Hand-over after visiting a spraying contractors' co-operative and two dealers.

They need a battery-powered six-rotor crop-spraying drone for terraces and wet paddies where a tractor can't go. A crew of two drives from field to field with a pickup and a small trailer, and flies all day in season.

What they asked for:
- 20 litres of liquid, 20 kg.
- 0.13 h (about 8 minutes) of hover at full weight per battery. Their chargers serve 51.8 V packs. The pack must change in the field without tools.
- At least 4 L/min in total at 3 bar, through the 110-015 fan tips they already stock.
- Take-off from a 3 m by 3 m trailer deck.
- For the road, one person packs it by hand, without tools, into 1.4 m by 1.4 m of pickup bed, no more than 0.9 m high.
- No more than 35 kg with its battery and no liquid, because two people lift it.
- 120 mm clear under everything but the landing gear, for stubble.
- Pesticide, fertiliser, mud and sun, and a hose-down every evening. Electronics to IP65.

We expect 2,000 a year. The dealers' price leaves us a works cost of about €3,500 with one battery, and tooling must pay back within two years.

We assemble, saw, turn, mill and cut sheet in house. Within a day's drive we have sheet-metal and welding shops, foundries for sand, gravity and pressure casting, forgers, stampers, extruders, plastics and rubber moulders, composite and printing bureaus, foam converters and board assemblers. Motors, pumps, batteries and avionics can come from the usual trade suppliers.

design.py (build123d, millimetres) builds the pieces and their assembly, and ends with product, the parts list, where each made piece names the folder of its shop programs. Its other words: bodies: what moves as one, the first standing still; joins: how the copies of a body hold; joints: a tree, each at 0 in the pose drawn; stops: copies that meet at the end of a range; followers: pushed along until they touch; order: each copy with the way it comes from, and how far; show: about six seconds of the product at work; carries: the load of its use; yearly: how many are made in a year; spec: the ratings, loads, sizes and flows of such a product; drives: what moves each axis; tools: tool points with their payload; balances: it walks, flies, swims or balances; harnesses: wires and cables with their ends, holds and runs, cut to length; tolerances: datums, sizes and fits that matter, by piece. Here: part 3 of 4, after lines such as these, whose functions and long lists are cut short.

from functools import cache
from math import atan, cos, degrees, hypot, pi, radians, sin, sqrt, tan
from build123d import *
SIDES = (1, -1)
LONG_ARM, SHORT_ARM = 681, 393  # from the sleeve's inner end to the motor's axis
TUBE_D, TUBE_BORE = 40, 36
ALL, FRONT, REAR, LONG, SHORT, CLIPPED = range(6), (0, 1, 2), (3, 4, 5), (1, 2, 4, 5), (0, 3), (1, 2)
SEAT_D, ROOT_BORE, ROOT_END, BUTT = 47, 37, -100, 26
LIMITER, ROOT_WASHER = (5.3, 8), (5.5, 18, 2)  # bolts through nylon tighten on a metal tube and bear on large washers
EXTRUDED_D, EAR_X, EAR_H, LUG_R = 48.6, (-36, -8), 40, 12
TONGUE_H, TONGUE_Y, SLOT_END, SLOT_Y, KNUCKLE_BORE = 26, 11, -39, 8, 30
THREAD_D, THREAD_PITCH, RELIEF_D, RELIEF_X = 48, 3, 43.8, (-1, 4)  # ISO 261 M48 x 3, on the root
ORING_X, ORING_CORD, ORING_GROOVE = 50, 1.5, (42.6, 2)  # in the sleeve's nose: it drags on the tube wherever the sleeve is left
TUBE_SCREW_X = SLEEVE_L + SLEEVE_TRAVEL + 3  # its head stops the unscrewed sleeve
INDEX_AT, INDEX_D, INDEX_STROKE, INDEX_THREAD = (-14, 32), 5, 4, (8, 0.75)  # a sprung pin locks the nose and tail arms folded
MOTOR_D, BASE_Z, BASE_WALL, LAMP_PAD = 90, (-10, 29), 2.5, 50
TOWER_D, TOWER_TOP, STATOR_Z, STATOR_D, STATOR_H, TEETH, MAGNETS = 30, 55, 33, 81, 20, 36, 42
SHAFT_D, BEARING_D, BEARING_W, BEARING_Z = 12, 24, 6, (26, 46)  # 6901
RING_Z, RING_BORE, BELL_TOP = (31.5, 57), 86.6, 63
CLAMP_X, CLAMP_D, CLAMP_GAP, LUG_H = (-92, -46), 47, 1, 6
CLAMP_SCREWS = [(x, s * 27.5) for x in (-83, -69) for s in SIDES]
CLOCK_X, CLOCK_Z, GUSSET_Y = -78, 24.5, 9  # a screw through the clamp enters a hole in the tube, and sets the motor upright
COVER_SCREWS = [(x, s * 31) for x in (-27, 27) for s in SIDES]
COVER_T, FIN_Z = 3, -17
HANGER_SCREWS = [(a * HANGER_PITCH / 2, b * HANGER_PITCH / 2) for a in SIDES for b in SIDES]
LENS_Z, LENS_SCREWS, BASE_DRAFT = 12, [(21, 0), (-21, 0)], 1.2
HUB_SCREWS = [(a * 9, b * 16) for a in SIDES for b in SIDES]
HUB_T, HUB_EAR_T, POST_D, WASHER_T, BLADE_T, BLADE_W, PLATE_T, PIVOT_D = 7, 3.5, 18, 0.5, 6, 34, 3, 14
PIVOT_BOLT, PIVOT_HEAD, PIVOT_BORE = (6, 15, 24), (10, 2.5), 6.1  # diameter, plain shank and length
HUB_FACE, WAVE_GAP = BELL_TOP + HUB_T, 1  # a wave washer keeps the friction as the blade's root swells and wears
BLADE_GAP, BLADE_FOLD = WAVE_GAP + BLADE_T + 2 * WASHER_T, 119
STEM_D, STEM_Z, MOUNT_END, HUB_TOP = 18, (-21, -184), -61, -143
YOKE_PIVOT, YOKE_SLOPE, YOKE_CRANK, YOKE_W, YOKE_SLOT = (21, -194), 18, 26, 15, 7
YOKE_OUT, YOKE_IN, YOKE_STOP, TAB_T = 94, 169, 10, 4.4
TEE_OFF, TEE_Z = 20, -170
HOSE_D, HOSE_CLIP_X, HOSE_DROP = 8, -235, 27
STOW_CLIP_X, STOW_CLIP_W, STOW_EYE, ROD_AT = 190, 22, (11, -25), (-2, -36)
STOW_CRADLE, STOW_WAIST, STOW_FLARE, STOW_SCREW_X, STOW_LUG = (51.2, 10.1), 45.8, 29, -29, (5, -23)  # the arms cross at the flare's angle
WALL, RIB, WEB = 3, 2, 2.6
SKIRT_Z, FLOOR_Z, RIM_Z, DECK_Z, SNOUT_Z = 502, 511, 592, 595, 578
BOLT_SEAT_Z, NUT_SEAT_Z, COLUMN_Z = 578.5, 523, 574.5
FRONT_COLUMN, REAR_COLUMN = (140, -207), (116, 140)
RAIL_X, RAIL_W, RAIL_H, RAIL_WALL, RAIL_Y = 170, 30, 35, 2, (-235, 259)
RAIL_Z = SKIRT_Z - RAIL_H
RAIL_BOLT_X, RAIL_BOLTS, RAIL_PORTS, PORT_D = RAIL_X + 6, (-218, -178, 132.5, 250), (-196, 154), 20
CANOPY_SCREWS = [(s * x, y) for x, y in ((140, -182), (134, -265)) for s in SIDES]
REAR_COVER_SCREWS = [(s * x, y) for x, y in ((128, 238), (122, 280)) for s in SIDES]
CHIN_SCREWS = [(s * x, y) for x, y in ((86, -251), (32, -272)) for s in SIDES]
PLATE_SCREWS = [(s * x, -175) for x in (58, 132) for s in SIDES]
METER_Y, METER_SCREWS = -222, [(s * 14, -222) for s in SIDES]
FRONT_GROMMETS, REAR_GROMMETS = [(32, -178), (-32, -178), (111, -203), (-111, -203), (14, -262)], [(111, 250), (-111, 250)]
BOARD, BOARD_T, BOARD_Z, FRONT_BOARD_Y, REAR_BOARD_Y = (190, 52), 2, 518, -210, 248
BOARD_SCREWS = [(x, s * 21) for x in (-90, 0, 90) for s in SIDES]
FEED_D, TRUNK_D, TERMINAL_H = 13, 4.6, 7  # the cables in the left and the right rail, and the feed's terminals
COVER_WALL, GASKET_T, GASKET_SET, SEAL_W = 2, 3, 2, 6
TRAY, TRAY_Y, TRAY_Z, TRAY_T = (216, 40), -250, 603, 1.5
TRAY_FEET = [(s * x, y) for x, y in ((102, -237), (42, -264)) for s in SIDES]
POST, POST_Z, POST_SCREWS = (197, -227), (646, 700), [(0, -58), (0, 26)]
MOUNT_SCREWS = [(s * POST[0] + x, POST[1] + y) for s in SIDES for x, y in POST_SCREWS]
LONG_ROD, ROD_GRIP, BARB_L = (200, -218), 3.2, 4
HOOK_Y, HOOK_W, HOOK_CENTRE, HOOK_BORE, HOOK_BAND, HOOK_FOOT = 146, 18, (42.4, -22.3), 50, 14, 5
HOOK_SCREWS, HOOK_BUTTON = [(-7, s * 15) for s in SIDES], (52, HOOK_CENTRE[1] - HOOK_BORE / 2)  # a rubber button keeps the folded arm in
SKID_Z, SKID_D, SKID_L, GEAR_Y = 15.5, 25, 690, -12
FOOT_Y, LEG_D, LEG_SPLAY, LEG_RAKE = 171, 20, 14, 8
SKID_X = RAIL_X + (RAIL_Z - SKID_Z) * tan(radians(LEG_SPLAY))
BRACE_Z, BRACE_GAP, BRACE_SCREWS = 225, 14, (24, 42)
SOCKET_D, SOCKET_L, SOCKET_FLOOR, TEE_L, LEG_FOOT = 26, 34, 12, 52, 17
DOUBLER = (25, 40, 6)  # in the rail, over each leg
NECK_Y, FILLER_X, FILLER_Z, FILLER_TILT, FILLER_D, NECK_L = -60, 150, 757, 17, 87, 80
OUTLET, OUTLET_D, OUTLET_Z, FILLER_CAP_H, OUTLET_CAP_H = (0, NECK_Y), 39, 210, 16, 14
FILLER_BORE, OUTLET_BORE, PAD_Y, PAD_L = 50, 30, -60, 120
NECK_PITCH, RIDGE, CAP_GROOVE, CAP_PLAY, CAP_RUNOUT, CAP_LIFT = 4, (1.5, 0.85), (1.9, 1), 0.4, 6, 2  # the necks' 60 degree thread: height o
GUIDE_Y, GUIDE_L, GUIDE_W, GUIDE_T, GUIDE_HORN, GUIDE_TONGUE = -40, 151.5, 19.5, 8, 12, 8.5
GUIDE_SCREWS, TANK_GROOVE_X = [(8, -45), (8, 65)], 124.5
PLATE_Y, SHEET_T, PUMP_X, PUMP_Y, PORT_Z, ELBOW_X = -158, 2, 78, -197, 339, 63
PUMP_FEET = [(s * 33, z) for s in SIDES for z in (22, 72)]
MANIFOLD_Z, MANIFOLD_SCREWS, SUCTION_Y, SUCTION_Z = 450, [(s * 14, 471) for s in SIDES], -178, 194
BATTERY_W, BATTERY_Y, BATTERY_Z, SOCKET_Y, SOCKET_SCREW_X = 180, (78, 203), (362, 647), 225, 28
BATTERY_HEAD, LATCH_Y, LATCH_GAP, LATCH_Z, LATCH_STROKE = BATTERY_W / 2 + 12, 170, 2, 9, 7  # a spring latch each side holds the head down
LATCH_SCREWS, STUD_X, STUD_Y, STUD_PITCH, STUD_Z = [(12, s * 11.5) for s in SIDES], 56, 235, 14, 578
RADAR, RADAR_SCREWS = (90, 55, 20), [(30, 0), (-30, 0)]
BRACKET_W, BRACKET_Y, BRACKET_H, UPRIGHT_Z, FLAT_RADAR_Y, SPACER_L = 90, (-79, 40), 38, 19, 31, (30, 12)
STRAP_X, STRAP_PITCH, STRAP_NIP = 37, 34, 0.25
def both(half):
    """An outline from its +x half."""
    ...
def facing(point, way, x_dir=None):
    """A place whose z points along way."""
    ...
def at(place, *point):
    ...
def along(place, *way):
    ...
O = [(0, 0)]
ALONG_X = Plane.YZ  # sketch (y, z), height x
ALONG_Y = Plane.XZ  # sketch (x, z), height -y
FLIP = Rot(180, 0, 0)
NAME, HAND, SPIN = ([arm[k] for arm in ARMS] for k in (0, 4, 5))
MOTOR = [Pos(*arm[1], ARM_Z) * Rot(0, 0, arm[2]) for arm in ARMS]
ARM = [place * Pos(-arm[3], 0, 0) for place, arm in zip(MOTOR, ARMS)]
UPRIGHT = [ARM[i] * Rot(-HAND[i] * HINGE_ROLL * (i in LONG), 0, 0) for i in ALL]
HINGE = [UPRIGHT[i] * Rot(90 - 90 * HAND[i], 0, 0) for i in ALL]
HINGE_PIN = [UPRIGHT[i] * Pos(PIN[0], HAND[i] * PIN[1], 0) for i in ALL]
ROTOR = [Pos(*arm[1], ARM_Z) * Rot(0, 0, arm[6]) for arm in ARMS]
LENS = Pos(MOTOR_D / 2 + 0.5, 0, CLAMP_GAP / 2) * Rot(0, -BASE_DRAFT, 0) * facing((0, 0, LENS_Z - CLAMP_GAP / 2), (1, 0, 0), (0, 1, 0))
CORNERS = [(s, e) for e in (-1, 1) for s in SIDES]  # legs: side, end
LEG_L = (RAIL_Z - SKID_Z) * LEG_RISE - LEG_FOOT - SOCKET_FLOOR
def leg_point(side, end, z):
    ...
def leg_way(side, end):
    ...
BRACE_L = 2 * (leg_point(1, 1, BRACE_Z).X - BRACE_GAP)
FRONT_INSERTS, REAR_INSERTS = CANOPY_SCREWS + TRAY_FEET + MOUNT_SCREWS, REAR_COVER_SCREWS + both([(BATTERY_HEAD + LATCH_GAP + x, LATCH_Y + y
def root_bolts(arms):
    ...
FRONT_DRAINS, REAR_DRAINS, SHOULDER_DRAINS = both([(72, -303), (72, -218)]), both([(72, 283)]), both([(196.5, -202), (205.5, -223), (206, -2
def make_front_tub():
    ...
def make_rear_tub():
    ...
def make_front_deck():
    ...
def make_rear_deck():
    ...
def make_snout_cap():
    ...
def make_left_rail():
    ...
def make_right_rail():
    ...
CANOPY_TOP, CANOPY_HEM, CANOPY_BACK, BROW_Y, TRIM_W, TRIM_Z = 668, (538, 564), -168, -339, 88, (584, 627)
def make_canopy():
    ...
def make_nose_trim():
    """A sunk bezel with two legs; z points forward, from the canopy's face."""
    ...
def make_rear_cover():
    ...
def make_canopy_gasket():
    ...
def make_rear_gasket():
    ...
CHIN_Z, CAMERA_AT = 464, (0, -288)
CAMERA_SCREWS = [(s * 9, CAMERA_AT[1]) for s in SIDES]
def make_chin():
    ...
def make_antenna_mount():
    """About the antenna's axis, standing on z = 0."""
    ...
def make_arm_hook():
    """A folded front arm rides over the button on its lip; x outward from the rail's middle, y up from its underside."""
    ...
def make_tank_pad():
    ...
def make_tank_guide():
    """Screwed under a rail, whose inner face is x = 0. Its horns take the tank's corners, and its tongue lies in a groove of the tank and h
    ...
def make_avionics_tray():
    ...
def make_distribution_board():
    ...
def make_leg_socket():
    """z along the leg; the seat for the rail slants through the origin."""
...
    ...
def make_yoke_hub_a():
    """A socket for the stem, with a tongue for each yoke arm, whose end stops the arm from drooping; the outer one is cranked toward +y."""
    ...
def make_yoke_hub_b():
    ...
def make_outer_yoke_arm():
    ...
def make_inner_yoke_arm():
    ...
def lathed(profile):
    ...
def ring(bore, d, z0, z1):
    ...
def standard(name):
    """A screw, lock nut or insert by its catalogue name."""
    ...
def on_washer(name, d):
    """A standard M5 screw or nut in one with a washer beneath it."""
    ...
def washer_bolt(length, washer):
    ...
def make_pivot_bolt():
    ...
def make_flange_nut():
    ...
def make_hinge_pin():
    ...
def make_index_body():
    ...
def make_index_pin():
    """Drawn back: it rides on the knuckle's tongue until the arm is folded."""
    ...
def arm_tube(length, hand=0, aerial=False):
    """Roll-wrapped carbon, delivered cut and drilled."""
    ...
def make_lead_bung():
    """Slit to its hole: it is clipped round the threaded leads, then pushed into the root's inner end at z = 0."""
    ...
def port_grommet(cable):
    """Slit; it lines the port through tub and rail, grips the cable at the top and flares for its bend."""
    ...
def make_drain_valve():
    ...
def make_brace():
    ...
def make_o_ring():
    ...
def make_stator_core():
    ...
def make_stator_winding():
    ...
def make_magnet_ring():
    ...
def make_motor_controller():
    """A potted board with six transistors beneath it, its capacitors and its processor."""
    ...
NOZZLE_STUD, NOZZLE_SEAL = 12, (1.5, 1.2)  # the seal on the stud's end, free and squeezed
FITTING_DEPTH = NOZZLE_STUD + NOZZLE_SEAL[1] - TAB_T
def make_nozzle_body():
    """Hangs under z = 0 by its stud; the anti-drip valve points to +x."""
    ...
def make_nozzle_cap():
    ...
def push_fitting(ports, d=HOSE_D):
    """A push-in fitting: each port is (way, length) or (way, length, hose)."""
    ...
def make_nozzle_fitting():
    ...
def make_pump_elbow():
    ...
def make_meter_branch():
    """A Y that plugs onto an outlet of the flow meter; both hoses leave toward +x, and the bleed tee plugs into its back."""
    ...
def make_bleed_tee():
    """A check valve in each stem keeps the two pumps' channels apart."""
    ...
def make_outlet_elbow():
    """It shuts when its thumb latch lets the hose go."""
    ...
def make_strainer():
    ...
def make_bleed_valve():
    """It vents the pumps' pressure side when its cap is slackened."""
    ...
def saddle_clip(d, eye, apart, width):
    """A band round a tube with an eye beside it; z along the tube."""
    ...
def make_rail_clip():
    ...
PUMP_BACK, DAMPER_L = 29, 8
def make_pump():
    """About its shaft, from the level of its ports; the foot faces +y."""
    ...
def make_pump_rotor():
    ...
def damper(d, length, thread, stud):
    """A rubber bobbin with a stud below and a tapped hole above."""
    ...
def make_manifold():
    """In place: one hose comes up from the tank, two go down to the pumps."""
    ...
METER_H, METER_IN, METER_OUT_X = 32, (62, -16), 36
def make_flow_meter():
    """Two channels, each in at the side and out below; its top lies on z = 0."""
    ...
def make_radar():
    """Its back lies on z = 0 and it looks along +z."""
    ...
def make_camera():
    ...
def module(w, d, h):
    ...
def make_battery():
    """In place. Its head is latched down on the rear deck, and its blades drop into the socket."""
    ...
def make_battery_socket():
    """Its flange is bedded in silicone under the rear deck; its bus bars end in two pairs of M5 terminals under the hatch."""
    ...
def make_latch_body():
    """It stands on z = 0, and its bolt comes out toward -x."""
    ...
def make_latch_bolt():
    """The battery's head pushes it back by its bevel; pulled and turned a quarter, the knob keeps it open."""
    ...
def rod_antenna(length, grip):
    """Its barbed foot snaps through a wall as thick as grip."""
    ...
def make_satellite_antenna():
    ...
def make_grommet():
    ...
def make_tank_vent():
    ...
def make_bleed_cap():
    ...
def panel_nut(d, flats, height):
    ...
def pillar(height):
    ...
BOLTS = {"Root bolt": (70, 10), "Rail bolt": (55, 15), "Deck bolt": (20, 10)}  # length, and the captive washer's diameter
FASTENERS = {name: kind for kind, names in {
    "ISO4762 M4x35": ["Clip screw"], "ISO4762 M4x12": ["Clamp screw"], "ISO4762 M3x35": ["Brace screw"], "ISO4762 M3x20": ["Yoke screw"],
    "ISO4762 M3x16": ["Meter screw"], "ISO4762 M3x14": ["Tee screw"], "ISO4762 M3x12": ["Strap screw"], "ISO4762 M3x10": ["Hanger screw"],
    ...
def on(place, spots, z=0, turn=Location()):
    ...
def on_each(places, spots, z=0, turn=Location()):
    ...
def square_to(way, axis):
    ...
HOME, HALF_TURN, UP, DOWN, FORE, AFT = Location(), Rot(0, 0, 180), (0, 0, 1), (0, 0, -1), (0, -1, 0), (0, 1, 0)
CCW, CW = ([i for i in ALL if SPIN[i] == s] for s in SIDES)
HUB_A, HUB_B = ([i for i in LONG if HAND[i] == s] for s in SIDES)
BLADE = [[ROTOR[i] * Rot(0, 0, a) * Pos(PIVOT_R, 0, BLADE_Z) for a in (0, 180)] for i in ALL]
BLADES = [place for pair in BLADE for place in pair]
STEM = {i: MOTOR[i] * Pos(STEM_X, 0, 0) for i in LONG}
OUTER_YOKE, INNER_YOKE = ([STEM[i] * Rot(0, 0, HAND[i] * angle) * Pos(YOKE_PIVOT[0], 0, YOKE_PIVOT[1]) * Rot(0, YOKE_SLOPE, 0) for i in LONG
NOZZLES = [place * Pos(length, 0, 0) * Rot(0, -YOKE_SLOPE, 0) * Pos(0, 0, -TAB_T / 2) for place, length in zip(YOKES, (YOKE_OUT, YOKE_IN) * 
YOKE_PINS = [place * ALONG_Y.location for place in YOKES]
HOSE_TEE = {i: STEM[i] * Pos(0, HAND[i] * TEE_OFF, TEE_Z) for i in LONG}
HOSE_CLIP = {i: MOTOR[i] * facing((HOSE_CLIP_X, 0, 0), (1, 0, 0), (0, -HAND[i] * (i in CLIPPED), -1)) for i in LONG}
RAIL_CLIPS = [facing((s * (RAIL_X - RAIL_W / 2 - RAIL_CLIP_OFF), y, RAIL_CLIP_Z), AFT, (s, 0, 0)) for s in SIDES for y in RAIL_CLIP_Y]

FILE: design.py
STOW_CLIP = {i: ARM[i] * facing((STOW_CLIP_X, 0, 0), (-HAND[i], 0, 0), (0, -HAND[i], 0)) for i in CLIPPED}
SKIDS = [facing((s * SKID_X, GEAR_Y, SKID_Z), AFT) for s in SIDES]
SKID_TEES = [facing(leg_point(s, e, SKID_Z), (0, -e, 0), square_to(leg_way(s, e), AFT)) for s, e in CORNERS]
TEE_PINCH = [place * TEE_LUG.location * Pos(*TEE_SCREW) for place in SKID_TEES]
BRACE_ENDS = [facing(leg_point(s, e, BRACE_Z), Vector(-s, 0, 0).cross(leg_way(s, e)), (-s, 0, 0)) for s, e in CORNERS]
BRACE_BOLTS = on_each(BRACE_ENDS, [(x, 0) for x in BRACE_SCREWS])
BRACKETS = [Pos(0, leg_point(1, e, BRACE_Z).Y, BRACE_Z - LEG_D / 2) * Rot(0, 0, 90 + 90 * e) for e in (-1, 1)]
UPRIGHT_RADARS = [place * facing((0, BRACKET_Y[0], UPRIGHT_Z), FORE, (1, 0, 0)) for place in BRACKETS]
FLAT_RADARS = [place * Pos(0, s * FLAT_RADAR_Y, -SHEET_T - drop) * FLIP for place, s, drop in zip(BRACKETS, SIDES, SPACER_L)]
PUMPS = [Pos(s * PUMP_X, PUMP_Y, PORT_Z) for s in SIDES]
PUMP_MOUNTS = [place * facing((x, PUMP_BACK + DAMPER_L, z), FORE) for place in PUMPS for x, z in PUMP_FEET]
ELBOWS = [place * Rot(0, 0, a) * Pos(ELBOW_X, 0, 0) for place in PUMPS for a in (0, 180)]
BRANCH_Z = SKIRT_Z - METER_H - 15
BRANCHES = [Pos(s * METER_OUT_X, METER_Y, BRANCH_Z) * Rot(0, 0, 90 - 90 * s) for s in SIDES]
HOOKS = [facing((s * RAIL_X, HOOK_Y, RAIL_Z), (0, -s, 0), (s, 0, 0)) for s in SIDES]
TRIM = Pos(0, BROW_Y - 1, CANOPY_HEM[1]) * Rot(-degrees(atan(1 / 80)), 0, 0) * Pos(0, 0, TRIM_Z[0] - CANOPY_HEM[1]) * ALONG_Y.location
RAIL_SPOTS = [(s * RAIL_BOLT_X, y) for y in RAIL_BOLTS for s in SIDES]
FRONT_RAIL_SPOTS, REAR_RAIL_SPOTS = RAIL_SPOTS[:4], RAIL_SPOTS[4:]  # under the front block, large washers lead the bolts' pull past the rail's thin floor into its outer wall
COLUMNS = both([FRONT_COLUMN]) + both([REAR_COLUMN])
GUIDES = [Pos(s * (RAIL_X - RAIL_W / 2), GUIDE_Y, RAIL_Z - GUIDE_T / 2) * Rot(0, 90 - 90 * s, 0) for s in SIDES]
GUIDE_SPOTS = [at(place, *spot, 0)[:2] for place in GUIDES for spot in GUIDE_SCREWS]
LATCHES = [Pos(s * (BATTERY_HEAD + LATCH_GAP), LATCH_Y, DECK_Z) * Rot(0, 0, 90 - 90 * s) for s in SIDES]
INDEXES = [ARM[i] * Pos(*INDEX_AT, EAR_H / 2) for i in SHORT]
LEG_TOPS = [Pos(leg_point(s, e, RAIL_Z)) for s, e in CORNERS]
POSTS = on(HOME, both([POST]))
BOARDS = [Pos(0, FRONT_BOARD_Y, BOARD_Z), Pos(0, REAR_BOARD_Y, BOARD_Z) * HALF_TURN]
TRAY_TOP = TRAY_Z + TRAY_T
CONTROLLER, RECEIVER, SIDE_MODULE, MODULE_X = (62, 36, 18), (50, 30, 12), (38, 30, 14), 70

if __name__ == "__main__":
    def copies(piece, places):
        return [place * piece for place in places]

    def fasteners(name, places):
        return copies(standard(FASTENERS[name]), places)

    assembly = Compound(children=[
        HOME * make_front_tub(),  # Front tub-1
        HOME * make_rear_tub(),  # Rear tub-1
        HOME * make_front_deck(),  # Front deck-1
        HOME * make_rear_deck(),  # Rear deck-1
        *copies(make_snout_cap(), [ARM[i] for i in SHORT]),  # Snout cap
        Pos(RAIL_X, 0, RAIL_Z + RAIL_H / 2) * make_left_rail(),  # Left rail-1
        Pos(-RAIL_X, 0, RAIL_Z + RAIL_H / 2) * make_right_rail(),  # Right rail-1
        *copies(washer_bolt(*BOLTS["Rail bolt"]), on(HOME, RAIL_SPOTS, FLOOR_Z)),  # Rail bolt
        *copies(ring(*LIMITER, RAIL_WALL, FLOOR_Z - RAIL_Z), on(HOME, RAIL_SPOTS, RAIL_Z)),  # Rail spacer
        *copies(ring(*ROOT_WASHER[:2], 0, ROOT_WASHER[2]), on(HOME, FRONT_RAIL_SPOTS, RAIL_Z, FLIP)),  # Rail washer
        *fasteners("Rail nut", on(HOME, FRONT_RAIL_SPOTS, RAIL_Z - ROOT_WASHER[2], FLIP) + on(HOME, REAR_RAIL_SPOTS, RAIL_Z, FLIP)),  # Rail nut
        *copies(washer_bolt(*BOLTS["Deck bolt"]), on(HOME, COLUMNS, BOLT_SEAT_Z)),  # Deck bolt
        *copies(make_flange_nut(), on(HOME, COLUMNS, COLUMN_Z - 4, FLIP)),  # Deck nut
        *copies(ring(*LIMITER, 0, BOLT_SEAT_Z - NUT_SEAT_Z), on(HOME, root_bolts(ALL), NUT_SEAT_Z)),  # Root spacer
        *copies(ring(*ROOT_WASHER[:2], 0, ROOT_WASHER[2]), on(HOME, root_bolts(ALL), NUT_SEAT_Z, FLIP) + on(HOME, root_bolts(ALL), BOLT_SEAT_Z)),  # Root washer
        *copies(washer_bolt(*BOLTS["Root bolt"]), on(HOME, root_bolts(ALL), BOLT_SEAT_Z + ROOT_WASHER[2])),  # Root bolt
        *copies(make_flange_nut(), on(HOME, root_bolts(ALL), NUT_SEAT_Z - ROOT_WASHER[2], FLIP)),  # Root nut
        *fasteners("Cover insert", on(HOME, FRONT_INSERTS + REAR_INSERTS, DECK_Z) + on(HOME, CHIN_SCREWS, SKIRT_Z, FLIP)),  # Cover insert
        *fasteners("Tub insert", on(HOME, PLATE_SCREWS, SKIRT_Z, FLIP)),  # Tub insert
        *copies(make_grommet(), on(HOME, FRONT_GROMMETS + REAR_GROMMETS, FLOOR_Z - WALL) + on_each(POSTS, O, RIM_Z)),  # Grommet
        *copies(port_grommet(FEED_D), on(HOME, [(RAIL_X, y) for y in RAIL_PORTS], FLOOR_Z)),  # Feed grommet
        *copies(port_grommet(TRUNK_D), on(HOME, [(-RAIL_X, y) for y in RAIL_PORTS], FLOOR_Z)),  # Trunk grommet
        *copies(make_drain_valve(), on(HOME, FRONT_DRAINS + REAR_DRAINS, FLOOR_Z)),  # Drain valve
        HOME * make_canopy(),  # Canopy-1
        TRIM * make_nose_trim(),  # Nose trim-1
        HOME * make_rear_cover(),  # Rear cover-1
        Pos(0, 0, DECK_Z) * make_canopy_gasket(),  # Canopy gasket-1
        Pos(0, 0, DECK_Z) * make_rear_gasket(),  # Rear gasket-1
        *fasteners("Cover screw", on(HOME, CANOPY_SCREWS + REAR_COVER_SCREWS + MOUNT_SCREWS, DECK_Z + COVER_WALL)),  # Cover screw
        HOME * make_chin(),  # Chin-1
        *fasteners("Chin screw", on(HOME, CHIN_SCREWS, SKIRT_Z - COVER_WALL, FLIP)),  # Chin screw
        Pos(*CAMERA_AT, CHIN_Z) * make_camera(),  # Camera-1
        *fasteners("Camera screw", on(HOME, CAMERA_SCREWS, CHIN_Z + COVER_WALL)),  # Camera screw
        *copies(make_antenna_mount(), on_each(POSTS, O, DECK_Z)),  # Antenna mount
        *copies(make_satellite_antenna(), on_each(POSTS, O, POST_Z[0])),  # Satellite antenna
        *copies(panel_nut(10, 12, 3), on_each(POSTS, O, POST_Z[0] - 3.5, FLIP)),  # Antenna nut
        Pos(*LONG_ROD, SKIRT_Z) * rod_antenna(190, FLOOR_Z - SKIRT_Z),  # Telemetry antenna-1
        *copies(ring(4, 6, -8, 0), on_each([place * ALONG_Y.location for place in HOOKS], HOOK_SCREWS) + on(HOME, GUIDE_SPOTS, RAIL_Z, FLIP)),  # Rivet nut
        *copies(make_arm_hook(), HOOKS),  # Arm hook
        *copies(lathed([(0, 0), (5, 0), (4.2, -3), (0, -3)]), [place * facing((*HOOK_BUTTON, 0), FORE) for place in HOOKS]),  # Hook button
        *fasteners("Hook screw", on_each([place * ALONG_Y.location for place in HOOKS], HOOK_SCREWS, HOOK_FOOT - 0.12)),  # Hook screw

        *copies(make_distribution_board(), BOARDS),  # Distribution board
        *fasteners("Board screw", on_each(BOARDS, BOARD_SCREWS, BOARD_T)),  # Board screw
        *copies(damper(8, TRAY_Z - DECK_Z, 3, 5), on(HOME, TRAY_FEET, DECK_Z)),  # Tray damper
        Pos(0, TRAY_Y, TRAY_Z) * make_avionics_tray(),  # Avionics tray-1
        *fasteners("Tray screw", on(HOME, TRAY_FEET, TRAY_TOP)),  # Tray screw
        Pos(0, TRAY_Y, TRAY_TOP) * module(*CONTROLLER),  # Flight controller-1
        Pos(0, TRAY_Y, TRAY_TOP + CONTROLLER[2]) * module(*RECEIVER),  # Radio receiver-1
        Pos(MODULE_X, TRAY_Y, TRAY_TOP) * module(*SIDE_MODULE),  # Power module-1
        Pos(-MODULE_X, TRAY_Y, TRAY_TOP) * module(*SIDE_MODULE),  # Satellite receiver-1

        HOME * make_battery(),  # Battery-1
        Pos(0, SOCKET_Y, DECK_Z) * make_battery_socket(),  # Battery socket-1
        *fasteners("Socket screw", on(HOME, both([(SOCKET_SCREW_X, SOCKET_Y)]), DECK_Z)),  # Socket screw
        *copies(make_latch_body(), LATCHES),  # Battery latch
        *copies(make_latch_bolt(), LATCHES),  # Latch bolt
        *fasteners("Latch screw", on_each(LATCHES, LATCH_SCREWS, 3)),  # Latch screw

        *copies(make_skid(), SKIDS),  # Skid
        *copies(make_skid_cap(), [place * turn * Pos(0, 0, -SKID_L / 2) for turn in (HOME, FLIP) for place in SKIDS]),  # Skid cap
        *copies(make_skid_tee(), SKID_TEES),  # Skid tee
        *fasteners("Tee screw", on_each(TEE_PINCH, O, TEE_LUG_W / 2)),  # Tee screw
        *fasteners("Tee nut", on_each(TEE_PINCH, O, -TEE_LUG_W / 2, FLIP)),  # Tee nut
        *copies(ring(LEG_D - 4, LEG_D, LEG_FOOT, LEG_FOOT + LEG_L), [place * TEE_LEG.location for place in SKID_TEES]),  # Leg
        *copies(make_leg_socket(), [facing(leg_point(s, e, RAIL_Z), leg_way(s, e), square_to(UP, leg_way(s, e))) for s, e in CORNERS]),  # Leg socket
        *copies(make_leg_doubler(), on_each(LEG_TOPS, O, RAIL_WALL)),  # Leg doubler
        *fasteners("Leg screw with thread lock", on_each(LEG_TOPS, O, RAIL_WALL + DOUBLER[2])),  # Leg screw with thread lock
        *copies(make_brace(), [place * Pos(BRACE_L / 2 + BRACE_GAP, 0, 0) for place in BRACE_ENDS[::2]]),  # Brace
        *copies(make_brace_clamp_a(), BRACE_ENDS),  # Brace clamp A
        *copies(make_brace_clamp_b(), [place * FLIP for place in BRACE_ENDS]),  # Brace clamp B
        *fasteners("Brace screw", on_each(BRACE_BOLTS, O, LEG_D / 2 + 3.4)),  # Brace screw
        *fasteners("Brace nut", on_each(BRACE_BOLTS, O, -LEG_D / 2 - 3.4, FLIP)),  # Brace nut
        *copies(make_radar_bracket(), BRACKETS),  # Radar bracket
        *copies(make_bar_strap(), on_each(BRACKETS, both([(STRAP_X, 0)]), LEG_D / 2, ALONG_X.location)),  # Bar strap
        *fasteners("Strap screw", on_each(BRACKETS, BRACKET_HOLES[:4], 4)),  # Strap screw
        *fasteners("Strap nut", on_each(BRACKETS, BRACKET_HOLES[:4], -SHEET_T, FLIP)),  # Strap nut
        *copies(make_radar(), UPRIGHT_RADARS + FLAT_RADARS),  # Radar
        *fasteners("Radar screw with nylon patch", on_each(UPRIGHT_RADARS, RADAR_SCREWS, -SHEET_T, FLIP) + on(BRACKETS[0], BRACKET_HOLES[4:6]) + on(BRACKETS[1], BRACKET_HOLES[6:])),  # Radar screw with nylon patch
        *copies(pillar(SPACER_L[0]), on(FLAT_RADARS[0], RADAR_SCREWS, 0, FLIP)),  # Long pillar
        *copies(pillar(SPACER_L[1]), on(FLAT_RADARS[1], RADAR_SCREWS, 0, FLIP)),  # Short pillar

        HOME * make_tank(),  # Tank-1
        *copies(make_tank_pad(), on(HOME, both([(RAIL_X, PAD_Y)]), SKIRT_Z)),  # Tank pad
        *copies(make_tank_guide(), GUIDES),  # Tank guide
        *fasteners("Guide screw", on(HOME, GUIDE_SPOTS, RAIL_Z - GUIDE_T, FLIP)),  # Guide screw
        FILLER * Pos(0, 0, CAP_LIFT) * make_filler_cap(),  # Filler cap-1
        FILLER * Pos(0, 0, CAP_LIFT) * ring(FILLER_D - 10, FILLER_D + 1.5, -3, 0),  # Filler seal-1
        FILLER * Pos(0, 0, CAP_LIFT) * make_tank_vent(),  # Tank vent-1
        DRAIN * Pos(0, 0, CAP_LIFT) * make_outlet_cap(),  # Outlet cap-1
        Pos(*OUTLET, OUTLET_Z - CAP_LIFT) * ring(OUTLET_D - 10, OUTLET_D, 0, 2.5),  # Outlet seal-1
        Pos(*OUTLET, OUTLET_Z - CAP_LIFT) * make_strainer(),  # Strainer-1
        Pos(*OUTLET, SUCTION_Z) * make_outlet_elbow(),  # Outlet elbow-1
        Pos(0, SUCTION_Y, SUCTION_Z) * make_bleed_valve(),  # Bleed valve-1
        Pos(0, SUCTION_Y, BRACE_Z - LEG_D / 2) * panel_nut(18, 22, 5),  # Bulkhead nut-1
        Pos(0, SUCTION_Y, SUCTION_Z + 28) * make_bleed_cap(),  # Bleed cap-1
        Pos(0, PLATE_Y, SKIRT_Z) * FLIP * make_pump_plate(),  # Pump plate-1
        *fasteners("Plate screw", on(HOME, PLATE_SCREWS, SKIRT_Z - SHEET_T, FLIP)),  # Plate screw
        *copies(make_pump(), PUMPS),  # Pump
        *copies(make_pump_rotor(), PUMPS),  # Pump rotor
        *copies(damper(12, DAMPER_L, 4, 8), PUMP_MOUNTS),  # Pump damper
        *fasteners("Pump screw", on_each(PUMP_MOUNTS, O, DAMPER_L + 3)),  # Pump screw
        *fasteners("Pump nut", on_each(PUMP_MOUNTS, O, -SHEET_T, FLIP)),  # Pump nut
        *copies(make_pump_elbow(), ELBOWS),  # Pump elbow
        HOME * make_manifold(),  # Suction manifold-1
        *fasteners("Manifold screw", [facing((x, PLATE_Y, z), AFT) for x, z in MANIFOLD_SCREWS]),  # Manifold screw
        Pos(0, METER_Y, SKIRT_Z) * make_flow_meter(),  # Flow meter-1
        *fasteners("Meter screw", on(HOME, METER_SCREWS, FLOOR_Z)),  # Meter screw
        *copies(make_meter_branch(), BRANCHES),  # Hose branch
        Pos(0, METER_Y, BRANCH_Z) * make_bleed_tee(),  # Bleed tee-1

        *copies(make_side_hinge_root(), [HINGE[i] for i in HUB_A]),  # Side hinge root
        *copies(make_mirrored_hinge_root(), [HINGE[i] for i in HUB_B]),  # Mirrored hinge root
        *copies(make_end_hinge_root(), [HINGE[i] for i in SHORT]),  # End hinge root
        *copies(make_arm_knuckle(), HINGE),  # Arm knuckle
        *copies(make_hinge_bush(), [place * turn * Pos(0, 0, TONGUE_H / 2) for place in HINGE_PIN for turn in (HOME, FLIP)]),  # Hinge bush
        *copies(make_hinge_pin(), on_each(HINGE_PIN, O, EAR_H / 2)),  # Hinge pin
        *fasteners("Hinge nut", on_each(HINGE_PIN, O, -EAR_H / 2, FLIP)),  # Hinge nut
        *copies(make_index_body(), INDEXES),  # Index plunger
        *copies(make_index_pin(), INDEXES),  # Index pin
        *copies(make_lead_bung(), [ARM[i] * facing((ROOT_END, 0, 0), (1, 0, 0), (0, HAND[i], 0)) for i in ALL]),  # Lead bung
        *copies(make_lock_sleeve(), ARM),  # Lock sleeve
        *copies(make_o_ring(), [place * Pos(ORING_X, 0, 0) * ALONG_X.location for place in ARM]),  # Sleeve O ring
        *copies(arm_tube(SHORT_ARM), [UPRIGHT[i] for i in SHORT]),  # Short arm tube
        UPRIGHT[1] * arm_tube(LONG_ARM, HAND[1], True),  # Front left arm tube-1
        UPRIGHT[2] * arm_tube(LONG_ARM, HAND[2], True),  # Front right arm tube-1
        UPRIGHT[4] * arm_tube(LONG_ARM, HAND[4]),  # Rear left arm tube-1
        UPRIGHT[5] * arm_tube(LONG_ARM, HAND[5]),  # Rear right arm tube-1
        *fasteners("Tube screw", on_each(UPRIGHT, [(TUBE_SCREW_X, 0)], TUBE_D / 2)),  # Tube screw
        *copies(make_stowage_clip(), STOW_CLIP.values()),  # Stowage clip
        *fasteners("Clip screw", [place * facing((STOW_SCREW_X, STOW_LUG[0], 0), AFT) for place in STOW_CLIP.values()]),  # Clip screw
        *fasteners("Clip nut", [place * facing((STOW_SCREW_X, STOW_LUG[1], 0), FORE) for place in STOW_CLIP.values()]),  # Clip nut
        *copies(rod_antenna(73, ROD_GRIP), [place * facing((*ROD_AT, 0), AFT) for place in STOW_CLIP.values()]),  # Radio antenna
        *copies(saddle_clip(TUBE_D, HOSE_D, HOSE_DROP, 8), HOSE_CLIP.values()),  # Hose clip
        *copies(make_rail_clip(), RAIL_CLIPS),  # Rail clip

        *copies(make_motor_base(), MOTOR),  # Motor base
        *copies(make_clamp_cap(), [place * FLIP for place in MOTOR]),  # Clamp cap
        *fasteners("Clamp screw", on_each(MOTOR, CLAMP_SCREWS, CLAMP_GAP / 2 + LUG_H)),  # Clamp screw
        *fasteners("Clocking screw", on_each(MOTOR, [(CLOCK_X, 0)], CLOCK_Z)),  # Clocking screw
        *copies(make_motor_cover(), MOTOR),  # Motor cover
        *fasteners("Motor cover screw", on_each(MOTOR, COVER_SCREWS, BASE_Z[0] - COVER_T, FLIP)),  # Motor cover screw
        *copies(make_motor_controller(), on_each(MOTOR, O, BASE_Z[0])),  # Motor controller
        *copies(make_lamp_lens(), [place * LENS for place in MOTOR]),  # Lamp lens
        *copies(make_lamp_board(), [place * LENS for place in MOTOR]),  # Lamp board
        *fasteners("Lens screw", on_each([place * LENS for place in MOTOR], LENS_SCREWS, 2)),  # Lens screw
        *copies(make_stator_core(), on_each(MOTOR, O, STATOR_Z)),  # Motor stator
        *copies(make_stator_winding(), on_each(MOTOR, O, STATOR_Z)),  # Stator winding
        *copies(ring(16.4, BEARING_D, 0, BEARING_W), [place * Pos(0, 0, z) for place in MOTOR for z in BEARING_Z]),  # Bearing outer ring
        *copies(ring(SHAFT_D, 16.3, 0, BEARING_W), [place * Pos(0, 0, z) for place in MOTOR for z in BEARING_Z]),  # Bearing inner ring
        *copies(make_bearing_spacer(), on_each(MOTOR, O, BEARING_Z[0] + BEARING_W)),  # Bearing spacer
        *copies(make_shaft_spacer(), on_each(ROTOR, O, BEARING_Z[0] + BEARING_W)),  # Shaft spacer
        *copies(make_magnet_ring(), ROTOR),  # Magnet rotor
        *copies(make_motor_bell(), ROTOR),  # Motor bell
        *copies(make_motor_shaft(), ROTOR),  # Motor shaft
        *copies(on_washer("ISO7380 M5x10", 15), on_each(ROTOR, O, BEARING_Z[0], FLIP)),  # Shaft screw with thread lock
        *copies(make_propeller_hub(), on_each(ROTOR, O, BELL_TOP)),  # Propeller hub
        *fasteners("Hub screw with thread lock", on_each(ROTOR, HUB_SCREWS, BELL_TOP + HUB_EAR_T)),  # Hub screw with thread lock
        *copies(make_hub_plate(), on_each(ROTOR, O, HUB_FACE + BLADE_GAP)),  # Hub plate
        *copies(make_pivot_bush(), on_each(ROTOR, PIVOTS, HUB_FACE)),  # Pivot bush
        *copies(ring(PIVOT_D + 0.2, 20, 0, WAVE_GAP), on_each(ROTOR, PIVOTS, HUB_FACE)),  # Wave washer
        *copies(ring(PIVOT_D + 0.1, 20, 0, WASHER_T), [place * turn * Pos(0, 0, BLADE_T / 2) for place in BLADES for turn in (FLIP, HOME)]),  # Friction washer
        *copies(make_pivot_bolt(), on_each(ROTOR, PIVOTS, BELL_TOP + PIVOT_HEAD[1], FLIP)),  # Pivot bolt
        *fasteners("Pivot nut", on_each(ROTOR, PIVOTS, HUB_FACE + BLADE_GAP + PLATE_T)),  # Pivot nut
        *copies(make_blade_ccw(), [place for i in CCW for place in BLADE[i]]),  # Blade CCW
        *copies(make_blade_cw(), [place for i in CW for place in BLADE[i]]),  # Blade CW

        *copies(make_hanger_mount(), STEM.values()),  # Hanger mount
        *fasteners("Hanger screw", on_each(STEM.values(), HANGER_SCREWS, STEM_Z[0], FLIP)),  # Hanger screw
        *copies(ring(STEM_D - 2, STEM_D, *STEM_Z), STEM.values()),  # Hanger stem
        *copies(make_yoke_hub_a(), [STEM[i] for i in HUB_A]),  # Yoke hub A
        *copies(make_yoke_hub_b(), [STEM[i] for i in HUB_B]),  # Yoke hub B
        *copies(make_outer_yoke_arm(), OUTER_YOKE),  # Outer yoke arm
        *copies(make_inner_yoke_arm(), INNER_YOKE),  # Inner yoke arm
        *fasteners("Yoke screw", on_each(YOKE_PINS, O, YOKE_W / 2 - 0.05)),  # Yoke screw
        *fasteners("Yoke nut", on_each(YOKE_PINS, O, 0.05 - YOKE_W / 2, FLIP)),  # Yoke nut
        *copies(make_nozzle_body(), NOZZLES),  # Nozzle body
        *copies(make_nozzle_cap(), NOZZLES),  # Nozzle cap
        *copies(ring(5.5, 9.8, -NOZZLE_SEAL[0], 0), on_each(NOZZLES, O, TAB_T + FITTING_DEPTH)),  # Nozzle seal
        *copies(make_nozzle_fitting(), on_each(NOZZLES, O, TAB_T)),  # Nozzle fitting
        *copies(push_fitting([((1, 0, 0), 18), ((-1, 0, 0), 18), (UP, 21)]), HOSE_TEE.values()),  # Hose tee
        *copies(saddle_clip(23.1, HOSE_D + 6, TEE_OFF, 4), [STEM[i] * Pos(0, 0, TEE_Z + 14) * Rot(0, 0, 90 * HAND[i]) for i in LONG]),  # Tee clip
    ])


# ================================================================ the product's pieces
def made(material, finish, *names, **more):
    return {name: {"folder": name.lower().replace(" ", "_"), "material": material, "finish": finish, **more} for name in names}


def bought(what, material, finish, grams, *threads):
    return {"bought": what, "material": material, "finish": finish, "grams": grams, **({"threads": list(threads)} if threads else {})}


def thread(male, d, pitch, z0, z1, spot=(0, 0), plane=Plane.XY):
    return {"male": male, "d": d, "pitch": pitch, "from": at(plane.location, *spot, z0), "to": at(plane.location, *spot, z1)}


NYLON, ALLOY, DIE_CAST, CARBON, STEEL = "PA6-GF30", "aluminium 6061-T6", "aluminium A380", "carbon fibre epoxy", "stainless steel 304"
BLACK, BLUE, GREEN, WHITE, WEAVE, BLACK_METAL = "#1d1d1f plastic", "#1448d8 plastic", "#19b060 plastic", "#e6e6e8 plastic", "#242426 plastic", "#1b1b1d paint"
BLACK_ANODISED, BLUE_ANODISED = "#1b1b1d anodised aluminium", "#1448d8 anodised aluminium"
PUMP_UNIT = "brushless diaphragm pump 5 L/min 4 bar, 44-60 V 60 W motor with controller and pressure switch"
STATOR_UNIT = "frameless brushless outrunner motor 8120, 100 rpm/V, 60 V 3500 W, sensorless: wound stator"
NOZZLE_UNIT = "anti-drip spray nozzle with 110-015 fan tip and cap"
BLEED_UNIT = "bulkhead bleed valve with cap, 8 mm push-in"
INDEX_UNIT = "miniature spring index plunger M8 x 0.75, 5 mm pin, 4 to 12 N"
LATCH_UNIT = "flanged spring latch with bevelled 8 mm bolt and rest position, 6 to 15 N"
PIECES = {
    **made(NYLON, BLACK, "Front tub", "Rear tub", "Front deck", "Rear deck", "Snout cap", "Arm hook", "Tank guide", "Brace clamp A", "Brace clamp B", "Bar strap",
           "Hanger mount", "Outer yoke arm", "Inner yoke arm", "Blade CCW", "Blade CW"),
    **made("TPU", BLUE, "Stowage clip"),
    **made("ASA", BLACK, "Canopy", "Rear cover", "Chin", "Antenna mount"),
    **made("ASA", BLUE, "Nose trim"),
    **made("PC", "#3fe06a plastic", "Lamp lens"),
    **made("acetal (POM)", BLACK, "Hinge bush"),
    **made("rubber EPDM", "black rubber", "Tank pad", "Skid cap"),
    **made("foam", "black rubber", "Canopy gasket", "Rear gasket"),  # closed-cell EPDM
    **made("HDPE", WHITE, "Tank"),
    **made("PP", BLACK, "Filler cap"),
    **made("PP", WHITE, "Outlet cap"),
    **made(ALLOY, BLACK_ANODISED, "Left rail", "Right rail", "Skid", "Leg socket", "Leg doubler", "Hub plate"),
    **made(ALLOY, BLACK_ANODISED, "Side hinge root", "Mirrored hinge root", "End hinge root", threads=[thread(True, THREAD_D, THREAD_PITCH, RELIEF_X[1], BUTT, plane=ALONG_X)]),
    **made(ALLOY, BLUE_ANODISED, "Arm knuckle"),
    **made(ALLOY, BLUE_ANODISED, "Lock sleeve", threads=[thread(False, THREAD_D, THREAD_PITCH, 0, SLEEVE_RELIEF[1], plane=ALONG_X)]),
    **made(ALLOY, "aluminium", "Bearing spacer", "Shaft spacer"),
    **made("aluminium 5052-H32", BLACK_ANODISED, "Pump plate", "Radar bracket", "Avionics tray"),
    **made(DIE_CAST, BLACK_METAL, "Motor base", "Clamp cap", "Motor cover", "Motor bell", "Propeller hub", "Yoke hub A", "Yoke hub B", "Skid tee"),
    **made("stainless steel 303", "stainless steel", "Motor shaft", "Pivot bush"),
    **made("FR4", "#1f6a38 plastic", "Distribution board", "Lamp board"),
    **{name: {"bought": kind, "finish": "brass"} if "INSERT" in kind else {"bought": kind, "material": STEEL, "finish": "stainless steel"} for name, kind in FASTENERS.items()},
    **{name: bought(f"socket cap screw M5 x {length} with {washer} mm captive washer, ISO 10644", STEEL, "stainless steel", round(2 + length / 7), thread(True, 5, 0.8, min(0, 23 - length), 1 - length))
       for name, (length, washer) in BOLTS.items()},
    **{name: bought("flange lock nut DIN 6926 M5, nylon insert", STEEL, "stainless steel", 2, thread(False, 5, 0.8, 0, 5.7)) for name in ("Root nut", "Deck nut")},
    "Wave washer": bought("wave spring washer 14.2 x 20 x 0.25, free height 1.8", "stainless spring steel 301", "stainless steel", 0.3),
    "Pivot bolt": bought("low-head socket bolt M6 x 24 with 15 mm plain shank, A4-80", "stainless steel 316", "stainless steel", 6.5, thread(True, 6, 1, -PIVOT_BOLT[1], -PIVOT_BOLT[2])),
    "Hook button": {"bought": "FOOT 10x3"},
    "Bearing outer ring": {"bought": "BEARING 6901"},
    "Bearing inner ring": {"bought": "BEARING 6901"},
    "Sleeve O ring": {"bought": f"ORING {TUBE_D}x{ORING_CORD}", "material": "rubber EPDM"},
    "Hinge pin": bought("shoulder screw ISO 7379, 6 x 40, M5", STEEL, "stainless steel", 13, thread(True, 5, 0.8, -EAR_H, -EAR_H - 9.5)),
    "Rivet nut": bought("flush knurled rivet nut M4 for a 6 mm hole", STEEL, "stainless steel", 1, thread(False, 4, 0.7, -2.5, -8)),
    "Rail spacer": bought("round spacer 8 x 5.3 x 42", ALLOY, "aluminium", 3.2),
    "Root spacer": bought("round spacer 8 x 5.3 x 55.5", ALLOY, "aluminium", 4.2),
    **{name: bought("extra large washer ISO 7094 M5, 5.5 x 18 x 2", STEEL, "stainless steel", 3.6) for name in ("Root washer", "Rail washer")},
    "Index plunger": bought(INDEX_UNIT, STEEL, BLACK_METAL, 5, thread(True, *INDEX_THREAD, -5, 0)),
    "Index pin": bought(INDEX_UNIT, STEEL, BLACK_METAL, 5),
    "Battery latch": bought(LATCH_UNIT, "zinc", BLACK_METAL, 28),
    "Latch bolt": bought(LATCH_UNIT, STEEL, BLACK_METAL, 14),
    "Shaft screw with thread lock": bought("button head screw M5 x 10 with large captive washer, ISO 10644", STEEL, "stainless steel", 3.5, thread(True, 5, 0.8, 0, -9)),
    "Friction washer": bought("PTFE washer 14 x 20 x 0.5", "PTFE", WHITE, 0.2),
    "Short arm tube": bought("carbon tube 40 x 36 x 307, drilled", CARBON, WEAVE, 114),
    "Front left arm tube": bought("carbon tube 40 x 36 x 595, drilled for a left aerial", CARBON, WEAVE, 221),
    "Front right arm tube": bought("carbon tube 40 x 36 x 595, drilled for a right aerial", CARBON, WEAVE, 221),
    **{f"Rear {side} arm tube": bought(f"carbon tube 40 x 36 x 595, drilled for a {side} motor", CARBON, WEAVE, 221) for side in ("left", "right")},
    "Leg": bought("carbon tube 20 x 16", CARBON, WEAVE, 77),
    "Brace": bought("carbon tube 20 x 17, drilled", CARBON, WEAVE, 58),
    "Hanger stem": bought("carbon tube 18 x 16", CARBON, WEAVE, 14),
    "Motor stator": bought(STATOR_UNIT, "electrical steel M270-35A", "steel", 300),
    "Stator winding": bought(STATOR_UNIT, "copper", "copper", 125),
    "Magnet rotor": bought("frameless brushless outrunner motor 8120: rotor ring with 42 magnets", "steel", BLACK_METAL, 170),
    "Motor controller": bought("potted field-oriented ESC 60 V 90 A with rotor angle estimator and lamp output", "FR4", "#1f5a32 plastic", 85),
    "Battery": bought("lithium polymer smart battery 14S 51.8 V 22 Ah, with BMS protection, thermistor, current reading on CAN, 400 A fuse and power switch", "PC", "#a9aaad plastic", 7000),
    "Battery socket": bought("anti-spark blade socket 60 V 300 A, 500 A for 30 s, with floating contacts, two data pins and M5 terminals", "PA6", "#e0a818 plastic", 130,
                             *[thread(False, 3, 0.5, -WALL, -WALL - 6, spot) for spot in both([(SOCKET_SCREW_X, 0)])]),
    "Flight controller": bought("flight controller 5 V 3 W with IMU, barometer and compass", "aluminium", BLACK_METAL, 87),
    "Power module": bought("power module 60 V to 5 V 3 A, fused", "aluminium", BLACK_METAL, 40),
    "Radio receiver": bought("2.4 GHz control, telemetry and video link 5 V 2 W", "ABS", "#4a4c55 plastic", 30),
    "Satellite receiver": bought("dual-antenna RTK satellite receiver 5 V 1 W", "ABS", "#4a4c55 plastic", 35),
    "Satellite antenna": bought("helical GNSS antenna, M10 x 1 stud", "ASA", BLACK, 22, thread(True, 10, 1, -8, 0)),
    "Antenna nut": bought("panel nut M10 x 1", STEEL, "stainless steel", 1.1, thread(False, 10, 1, 0, 3)),
    "Radio antenna": bought("2.4 GHz rod antenna, push-in foot", "TPU", BLACK, 7),
    "Telemetry antenna": bought("900 MHz rod antenna, push-in foot", "TPU", BLACK, 14),
    "Camera": bought("FPV camera 5 V 1 W, IP67", "ASA", BLACK, 20, *[thread(False, 3, 0.5, 0, -5.5, (x, 0)) for x, _ in CAMERA_SCREWS]),
    "Radar": bought("24 GHz radar module 12 V 2 W, CAN, IP67", "ASA", BLACK, 95, *[thread(False, 3, 0.5, 0, 8, spot) for spot in RADAR_SCREWS]),
    **{name: bought(f"hexagon pillar M3 x {h}, male and female", STEEL, BLACK_METAL, h / 5, thread(True, 3, 0.5, -6, 0), thread(False, 3, 0.5, h - 7, h))
       for name, h in zip(("Long pillar", "Short pillar"), SPACER_L)},
    "Tray damper": bought("silicone bobbin mount 8 x 8, M3", "silicone", "black rubber", 1.5, thread(True, 3, 0.5, -5, 0), thread(False, 3, 0.5, 2, 8)),
    "Pump damper": bought("rubber bobbin mount 12 x 8, M4", "rubber EPDM", "black rubber", 4, thread(True, 4, 0.7, -8, 0), thread(False, 4, 0.7, 2, 8)),
    "Lead bung": bought("slit cable bung for a 37 mm bore, 10.5 mm hole", "rubber EPDM", "black rubber", 8),
    **{name: bought(f"slit sleeve grommet for a 20 mm hole and {d} mm cable", "rubber EPDM", "black rubber", 3) for name, d in (("Feed grommet", FEED_D), ("Trunk grommet", TRUNK_D))},
    "Drain valve": bought("push-in duckbill drain valve for a 4 mm hole", "silicone", "black rubber", 0.1),
    "Grommet": bought("membrane grommet for a 12 mm hole", "rubber EPDM", "black rubber", 1),
    "Pump": bought(PUMP_UNIT, NYLON, BLACK, 290),
    "Pump rotor": bought(PUMP_UNIT, "steel", "steel", 95),
    "Pump elbow": bought("push-in elbow 8 mm", "PBT-GF30", BLACK, 9),
    "Hose tee": bought("push-in tee 8 mm", "PBT-GF30", BLACK, 12),
    "Hose branch": bought("push-in triple branch elbow 8 mm", "PBT-GF30", BLACK, 16),
    "Bleed tee": bought("plug-in tee 8 mm with two check valves", "PBT-GF30", BLACK, 15),
    "Nozzle seal": bought("flat seal 5.5 x 9.8 x 1.5", "rubber FKM", "black rubber", 0.15),
    "Nozzle fitting": bought("push-in fitting 8 mm, M10 x 1 female", "PBT-GF30", BLACK, 5, thread(False, 10, 1, 0, FITTING_DEPTH)),
    "Nozzle body": bought(NOZZLE_UNIT, "PP-GF30", BLACK, 24, thread(True, 10, 1, 0, NOZZLE_STUD)),
    "Nozzle cap": bought(NOZZLE_UNIT, "PP-GF30", GREEN, 9),
    "Bleed valve": bought(BLEED_UNIT, "PP-GF30", BLACK, 26, thread(True, 18, 1.5, 19, 28)),
    "Bleed cap": bought(BLEED_UNIT, "PP-GF30", GREEN, 9),
    "Bulkhead nut": bought("bulkhead lock nut M18 x 1.5", "PP-GF30", BLACK, 2, thread(False, 18, 1.5, 0, 5)),
    "Outlet elbow": bought("self-sealing quick coupling elbow 12 mm, M16 x 1.5 stud with seal", "PBT-GF30", BLACK, 18, thread(True, 16, 1.5, 11, 22)),
    "Strainer": bought("suction strainer 50 mesh, M16 x 1.5", "PP", WHITE, 8, thread(False, 16, 1.5, 0, 10)),
    "Tank vent": bought("push-in umbrella vent valve 8 mm", "rubber FKM", "black rubber", 1),
    "Filler seal": bought("closed-cell FKM foam cap liner 77 x 88.5 x 3", "foam", "black rubber", 2),
    "Outlet seal": bought("flat seal 29 x 39 x 2.5", "rubber FKM", "black rubber", 2.5),
    "Suction manifold": bought("push-in manifold 12-8-8 with tank-empty switch", "PP-GF30", BLACK, 45,
                               *[thread(False, 4, 0.7, SHEET_T - PLATE_Y, 12 - PLATE_Y, spot, ALONG_Y) for spot in MANIFOLD_SCREWS]),
    "Flow meter": bought("two-channel flow meter 5 V, 0.3 to 6 L/min", "PP-GF30", BLACK, 110, *[thread(False, 3, 0.5, 0, -9, (x, 0)) for x, _ in METER_SCREWS]),
    "Hose clip": bought("hose clip for 40 mm tube and 8 mm hose", "PA6", BLACK, 3),
    "Rail clip": bought("self-adhesive clip for 8 mm hose", "PA6", BLACK, 1),
    "Tee clip": bought("twin clip 23 and 14 mm", "PA6", BLACK, 1),
}


def c(name, k=0):
    """The name of a copy, counted from 0."""
    return f"{name}-{k + 1}"


def lot(name, count, k=0):
    """The k-th lot of so many copies."""
    return [c(name, k * count + n) for n in range(count)]


RAILS, TUBS = ["Left rail-1", "Right rail-1"], ["Front tub-1", "Rear tub-1"]
TUBES = ["Short arm tube-1", "Front left arm tube-1", "Front right arm tube-1", "Short arm tube-2", "Rear left arm tube-1", "Rear right arm tube-1"]
ROOTS = {i: c(name, k) for name, arms in (("Side hinge root", HUB_A), ("Mirrored hinge root", HUB_B), ("End hinge root", SHORT)) for k, i in enumerate(arms)}
BLADE_COPIES = [lot("Blade CCW", 2, CCW.index(i)) if i in CCW else lot("Blade CW", 2, CW.index(i)) for i in ALL]
YOKE_HUB = {i: c("Yoke hub A", HUB_A.index(i)) if i in HUB_A else c("Yoke hub B", HUB_B.index(i)) for i in LONG}


# ================================================================ order of assembly
def put(what, way=None, travel=40):
    step = {"put": [what] if isinstance(what, str) else what}
    return {**step, "from": tuple(way), "travel": travel} if way is not None else step


def group(name, steps, way, travel, **more):
    return [{"group": name, "steps": steps}, {**put("@" + name, way, travel), **more}]


def named_in(steps):
    return [n for step in steps for n in (named_in(step["steps"]) if "group" in step else step["put"]) if n[0] != "@"]


def gear_steps():
    steps = [put(lot("Skid", 2))]
    for k, (s, e) in enumerate(CORNERS):
        steps += [put(c("Skid tee", k), (0, e, 0), 200), put(c("Skid cap", k), (0, e, 0)), put(c("Leg", k), leg_way(s, e)), put(c("Leg socket", k), leg_way(s, e)),
                  put(c("Tee screw", k), along(TEE_PINCH[k], *UP), 20), put(c("Tee nut", k), along(TEE_PINCH[k], *DOWN), 10)]
    for k, place in enumerate(BRACE_ENDS):
        steps += [put(c("Brace clamp B", k), along(place, *DOWN))] + [put(c("Brace", k // 2), along(place, *UP))] * (k % 2 == 0)
        steps += [put(c("Brace clamp A", k), along(place, *UP)), put(lot("Brace screw", 2, k), along(place, *UP)), put(lot("Brace nut", 2, k), along(place, *DOWN))]
    return steps + [put(RAILS, UP), put(lot("Leg doubler", 2), FORE, 140), put(lot("Leg doubler", 2, 1), AFT, 190), put(lot("Leg screw with thread lock", 4), UP, 60)]

def radar_steps(k):
    out, pillars = along(BRACKETS[k], *FORE), lot(("Long pillar", "Short pillar")[k], 2)
    unit = [put(c("Radar", k + 2)), put(pillars, UP), put(c("Radar bracket", k), UP), put(lot("Radar screw with nylon patch", 2, k + 2), UP),
            put(c("Radar", k), out), put(lot("Radar screw with nylon patch", 2, k), -Vector(out), 20)]
    if k == 0:
        unit += [put(["Bleed valve-1", "Bleed cap-1"], DOWN, 90), put("Bulkhead nut-1", UP)]
    return [*group(f"radars {k + 1}", unit, DOWN, 60), put(lot("Bar strap", 2, k), UP), put(lot("Strap screw", 4, k), UP), put(lot("Strap nut", 4, k), DOWN, 6)]


def bell_steps(i):
    return [put(c("Motor bell", i)), put(c("Motor shaft", i), UP, 45), put(c("Magnet rotor", i), DOWN)]


def motor_steps(i):
    out = along(MOTOR[i] * LENS, *UP)
    bearing = lambda k: [c("Bearing outer ring", 2 * i + k), c("Bearing inner ring", 2 * i + k)]
    return [put(c("Motor base", i)), put(bearing(1), DOWN, 70), put([c("Bearing spacer", i), c("Shaft spacer", i)], DOWN, 70), put(bearing(0), DOWN, 70),
            put([c("Motor stator", i), c("Stator winding", i)], UP), *group(f"{NAME[i]} bell", bell_steps(i), UP, 40),
            put(c("Shaft screw with thread lock", i), DOWN, 50),
            put(c("Lamp board", i), out), put(c("Lamp lens", i), out), put(lot("Lens screw", 2, i), out)]


def hanger_steps(i):
    k = LONG.index(i)
    steps = [put(c("Hanger mount", k), DOWN), put(lot("Hanger screw", 4, k), DOWN), put(c("Hanger stem", k), DOWN, 50),
             *group(f"{NAME[i]} yoke", [put(YOKE_HUB[i]), *group(f"{NAME[i]} tee", [put(c("Hose tee", k)), put(c("Tee clip", k), UP)], UP, 50)], DOWN, 60),
             put([c("Outer yoke arm", k), c("Inner yoke arm", k)], DOWN)]
    for n in (2 * k, 2 * k + 1):
        steps += [put(c("Yoke screw", n), along(YOKE_PINS[n], *UP)), put(c("Yoke nut", n), along(YOKE_PINS[n], *DOWN)),
                  put([c("Nozzle body", n), c("Nozzle cap", n)], DOWN), put(c("Nozzle seal", n), UP), put(c("Nozzle fitting", n), UP)]
    return steps


def arm_steps(i):
    """All that swings with an arm, but for its propeller."""
    out, pin = along(ARM[i], 1, 0, 0), along(HINGE_PIN[i], *UP)
    steps = [put(c("Arm knuckle", i)), put(c("Hinge bush", 2 * i), pin), put(c("Hinge bush", 2 * i + 1), -Vector(pin)),
             *group(f"{NAME[i]} lock", [put(c("Lock sleeve", i)), put(c("Sleeve O ring", i), out)], out, 120), put(TUBES[i], out, 70), put(c("Tube screw", i), pin)]
    if i in CLIPPED:
        steps += [put(c("Stowage clip", i - 1), out, 470), put(c("Clip screw", i - 1), UP), put(c("Clip nut", i - 1), DOWN)]
    if i in LONG:
        steps += [put(c("Hose clip", LONG.index(i)), out, 210)]
    steps += [*group(f"{NAME[i]} motor", motor_steps(i), UP, 50), put(c("Clocking screw", i), UP), put(c("Clamp cap", i), DOWN), put(lot("Clamp screw", 4, i), UP),
              *group(f"{NAME[i]} controller", [put(c("Motor cover", i)), put(c("Motor controller", i), UP)], DOWN, 40), put(lot("Motor cover screw", 4, i), DOWN)]
    return steps + [put(c("Radio antenna", i - 1), DOWN)] * (i in CLIPPED) + (hanger_steps(i) if i in LONG else [])


def hinged_arm_steps(i):
    pin, inward = along(HINGE_PIN[i], *UP), along(ARM[i], -1, 0, 0)
    steps = [*arm_steps(i), *group(f"{NAME[i]} root", [put(ROOTS[i]), put(lot("Root spacer", 2, i), UP, 60)], inward, 70),
             put(c("Hinge pin", i), pin, 60), put(c("Hinge nut", i), -Vector(pin)), put(c("Lead bung", i), inward, 10)]
    if i in SHORT:
        steps.append(put([c(name, SHORT.index(i)) for name in ("Index plunger", "Index pin")], UP))
    return group(f"{NAME[i]} arm", steps, UP, 120)


def propeller_steps(i):
    """Built aside from a matched pair of blades, and balanced on its pilot bore before it is screwed on."""
    washers = lot("Friction washer", 4, i)
    stacked = (lot("Pivot bush", 2, i), lot("Wave washer", 2, i), washers[::2], BLADE_COPIES[i], washers[1::2], c("Hub plate", i), lot("Pivot nut", 2, i))
    steps = [put(c("Propeller hub", i)), put(lot("Pivot bolt", 2, i), DOWN), *[put(what, UP) for what in stacked]]
    return [*group(f"{NAME[i]} propeller", steps, UP, 40), put(lot("Hub screw with thread lock", 4, i), UP)]


PUMP_STEPS = [put("Pump plate-1", DOWN), put(lot("Plate screw", 4), DOWN), put("Suction manifold-1", DOWN, 170), put(lot("Manifold screw", 2), AFT),
              put(lot("Pump damper", 8), FORE), put(lot("Pump nut", 8), AFT),
              *[step for k in (0, 1) for step in group(f"pump {k + 1}", [put([c("Pump", k), c("Pump rotor", k)]), put(c("Pump elbow", 2 * k), (1, 0, 0)), put(c("Pump elbow", 2 * k + 1), (-1, 0, 0))], FORE, 80)],
              put(lot("Pump screw", 8), FORE, 70)]
FILLER_UP = along(FILLER, *UP)
TANK_STEPS = [put("Tank-1"), *group("outlet", [put("Outlet cap-1"), put("Outlet seal-1", UP), put("Outlet elbow-1", DOWN), put("Strainer-1", UP)], DOWN, 60, lead=NECK_PITCH, at=at(DRAIN, 0, 0, 0)),
              *group("filler", [put("Filler cap-1"), put("Filler seal-1", along(FILLER, *DOWN)), put("Tank vent-1", FILLER_UP)], FILLER_UP, 40, lead=NECK_PITCH, at=at(FILLER, 0, 0, 0))]
INSERTS = lot("Cover insert", 24)
ORDER = [
    *gear_steps(), *radar_steps(0), *radar_steps(1), put(lot("Tank pad", 2) + lot("Rail clip", 4) + lot("Rail spacer", 8), UP),
    *group("front tub", [put("Front tub-1"), put(lot("Tub insert", 4) + INSERTS[20:] + lot("Root washer", 6), DOWN), put(lot("Grommet", 7)[:5], DOWN), put("Telemetry antenna-1", DOWN),
                         put(lot("Drain valve", 4), UP, 100)], UP, 250),
    *group("rear tub", [put("Rear tub-1"), put(lot("Grommet", 7)[5:] + lot("Root washer", 6, 1), DOWN, 60), put(lot("Drain valve", 2, 2), UP, 100)], UP, 80),
    put(lot("Feed grommet", 2) + lot("Trunk grommet", 2), UP, 100), put(lot("Rail bolt", 8), UP, 140), put(lot("Rail washer", 4), DOWN, 15), put(lot("Rail nut", 8), DOWN, 15),
    put(lot("Rivet nut", 8), DOWN, 20), put(lot("Arm hook", 2), DOWN, 20), put(lot("Hook screw", 4), DOWN), put(lot("Hook button", 2), UP, 10),
    put("Flow meter-1", DOWN, 60), put(lot("Meter screw", 2), UP, 110),
    *group("branches", [put("Bleed tee-1"), put("Hose branch-1", (1, 0, 0)), put("Hose branch-2", (-1, 0, 0))], DOWN, 40),
    put(lot("Distribution board", 2), UP, 100), put(lot("Board screw", 2 * len(BOARD_SCREWS)), UP, 100),
    *[step for i in ALL for step in hinged_arm_steps(i)],
    *group("front deck", [put("Front deck-1"), put(INSERTS[:12] + lot("Grommet", 9)[7:], UP)], UP, 60),
    *group("rear deck", [put("Rear deck-1"), put(INSERTS[12:20], UP), put("Battery socket-1", DOWN, 60), put(lot("Socket screw", 2), UP)], UP, 60), put(lot("Snout cap", 2), UP),
    put(lot("Root washer", 12, 1), UP), put(lot("Root bolt", 12), UP, 90), put(lot("Root nut", 12), DOWN, 60), put(lot("Deck bolt", 4), UP), put(lot("Deck nut", 4), DOWN, 70),
    *group("chin", [put("Chin-1"), put("Camera-1", DOWN), put(lot("Camera screw", 2), UP, 50)], DOWN, 60), put(lot("Chin screw", 4), DOWN, 50),
    *[step for k in (0, 1) for step in group(f"antenna {k + 1}", [put(c("Antenna mount", k)), put(c("Satellite antenna", k), UP), put(c("Antenna nut", k), DOWN, 55)], UP, 40)],
    put(lot("Cover screw", 4, 2), UP, 60),
    *[put([c("Battery latch", k), c("Latch bolt", k)], UP) for k in (0, 1)], put(lot("Latch screw", 4), UP), *PUMP_STEPS,
    put(lot("Tray damper", 4), UP), put("Avionics tray-1", UP), put(lot("Tray screw", 4), UP), put(["Flight controller-1", "Power module-1", "Satellite receiver-1"], UP), put("Radio receiver-1", UP),
    put(["Canopy gasket-1", "Rear gasket-1"], UP, 60), *group("canopy", [put("Canopy-1"), put("Nose trim-1", FORE)], UP, 130), put("Rear cover-1", UP), put(lot("Cover screw", 8), UP, 90),
    *[step for i in ALL for step in propeller_steps(i)],
    *group("tank", TANK_STEPS, UP, 520), *[{"put": [c("Tank guide", k)], "path": [(s * GUIDE_TONGUE, 0, 0), (0, 0, -60)]} for k, s in enumerate(SIDES)], put(lot("Guide screw", 4), DOWN),
    {**put("Battery-1", UP, 420), "aside": {c("Latch bolt", k): (s * LATCH_STROKE, 0, 0) for k, s in enumerate(SIDES)}},
]

# ================================================================ bodies, joins, joints and drives
BODIES, DRIVES, STOPS, FOLLOWERS = {"frame": [], "filler cap": ["Filler cap-1", "Filler seal-1", "Tank vent-1"]}, [], [], []
JOINTS = [{"name": "filler cap", "type": "screw", "on": "frame", "moves": "filler cap", "at": at(FILLER, 0, 0, 0), "axis": FILLER_UP, "pitch": NECK_PITCH, "range": [0, 900], "comes_out": True}]
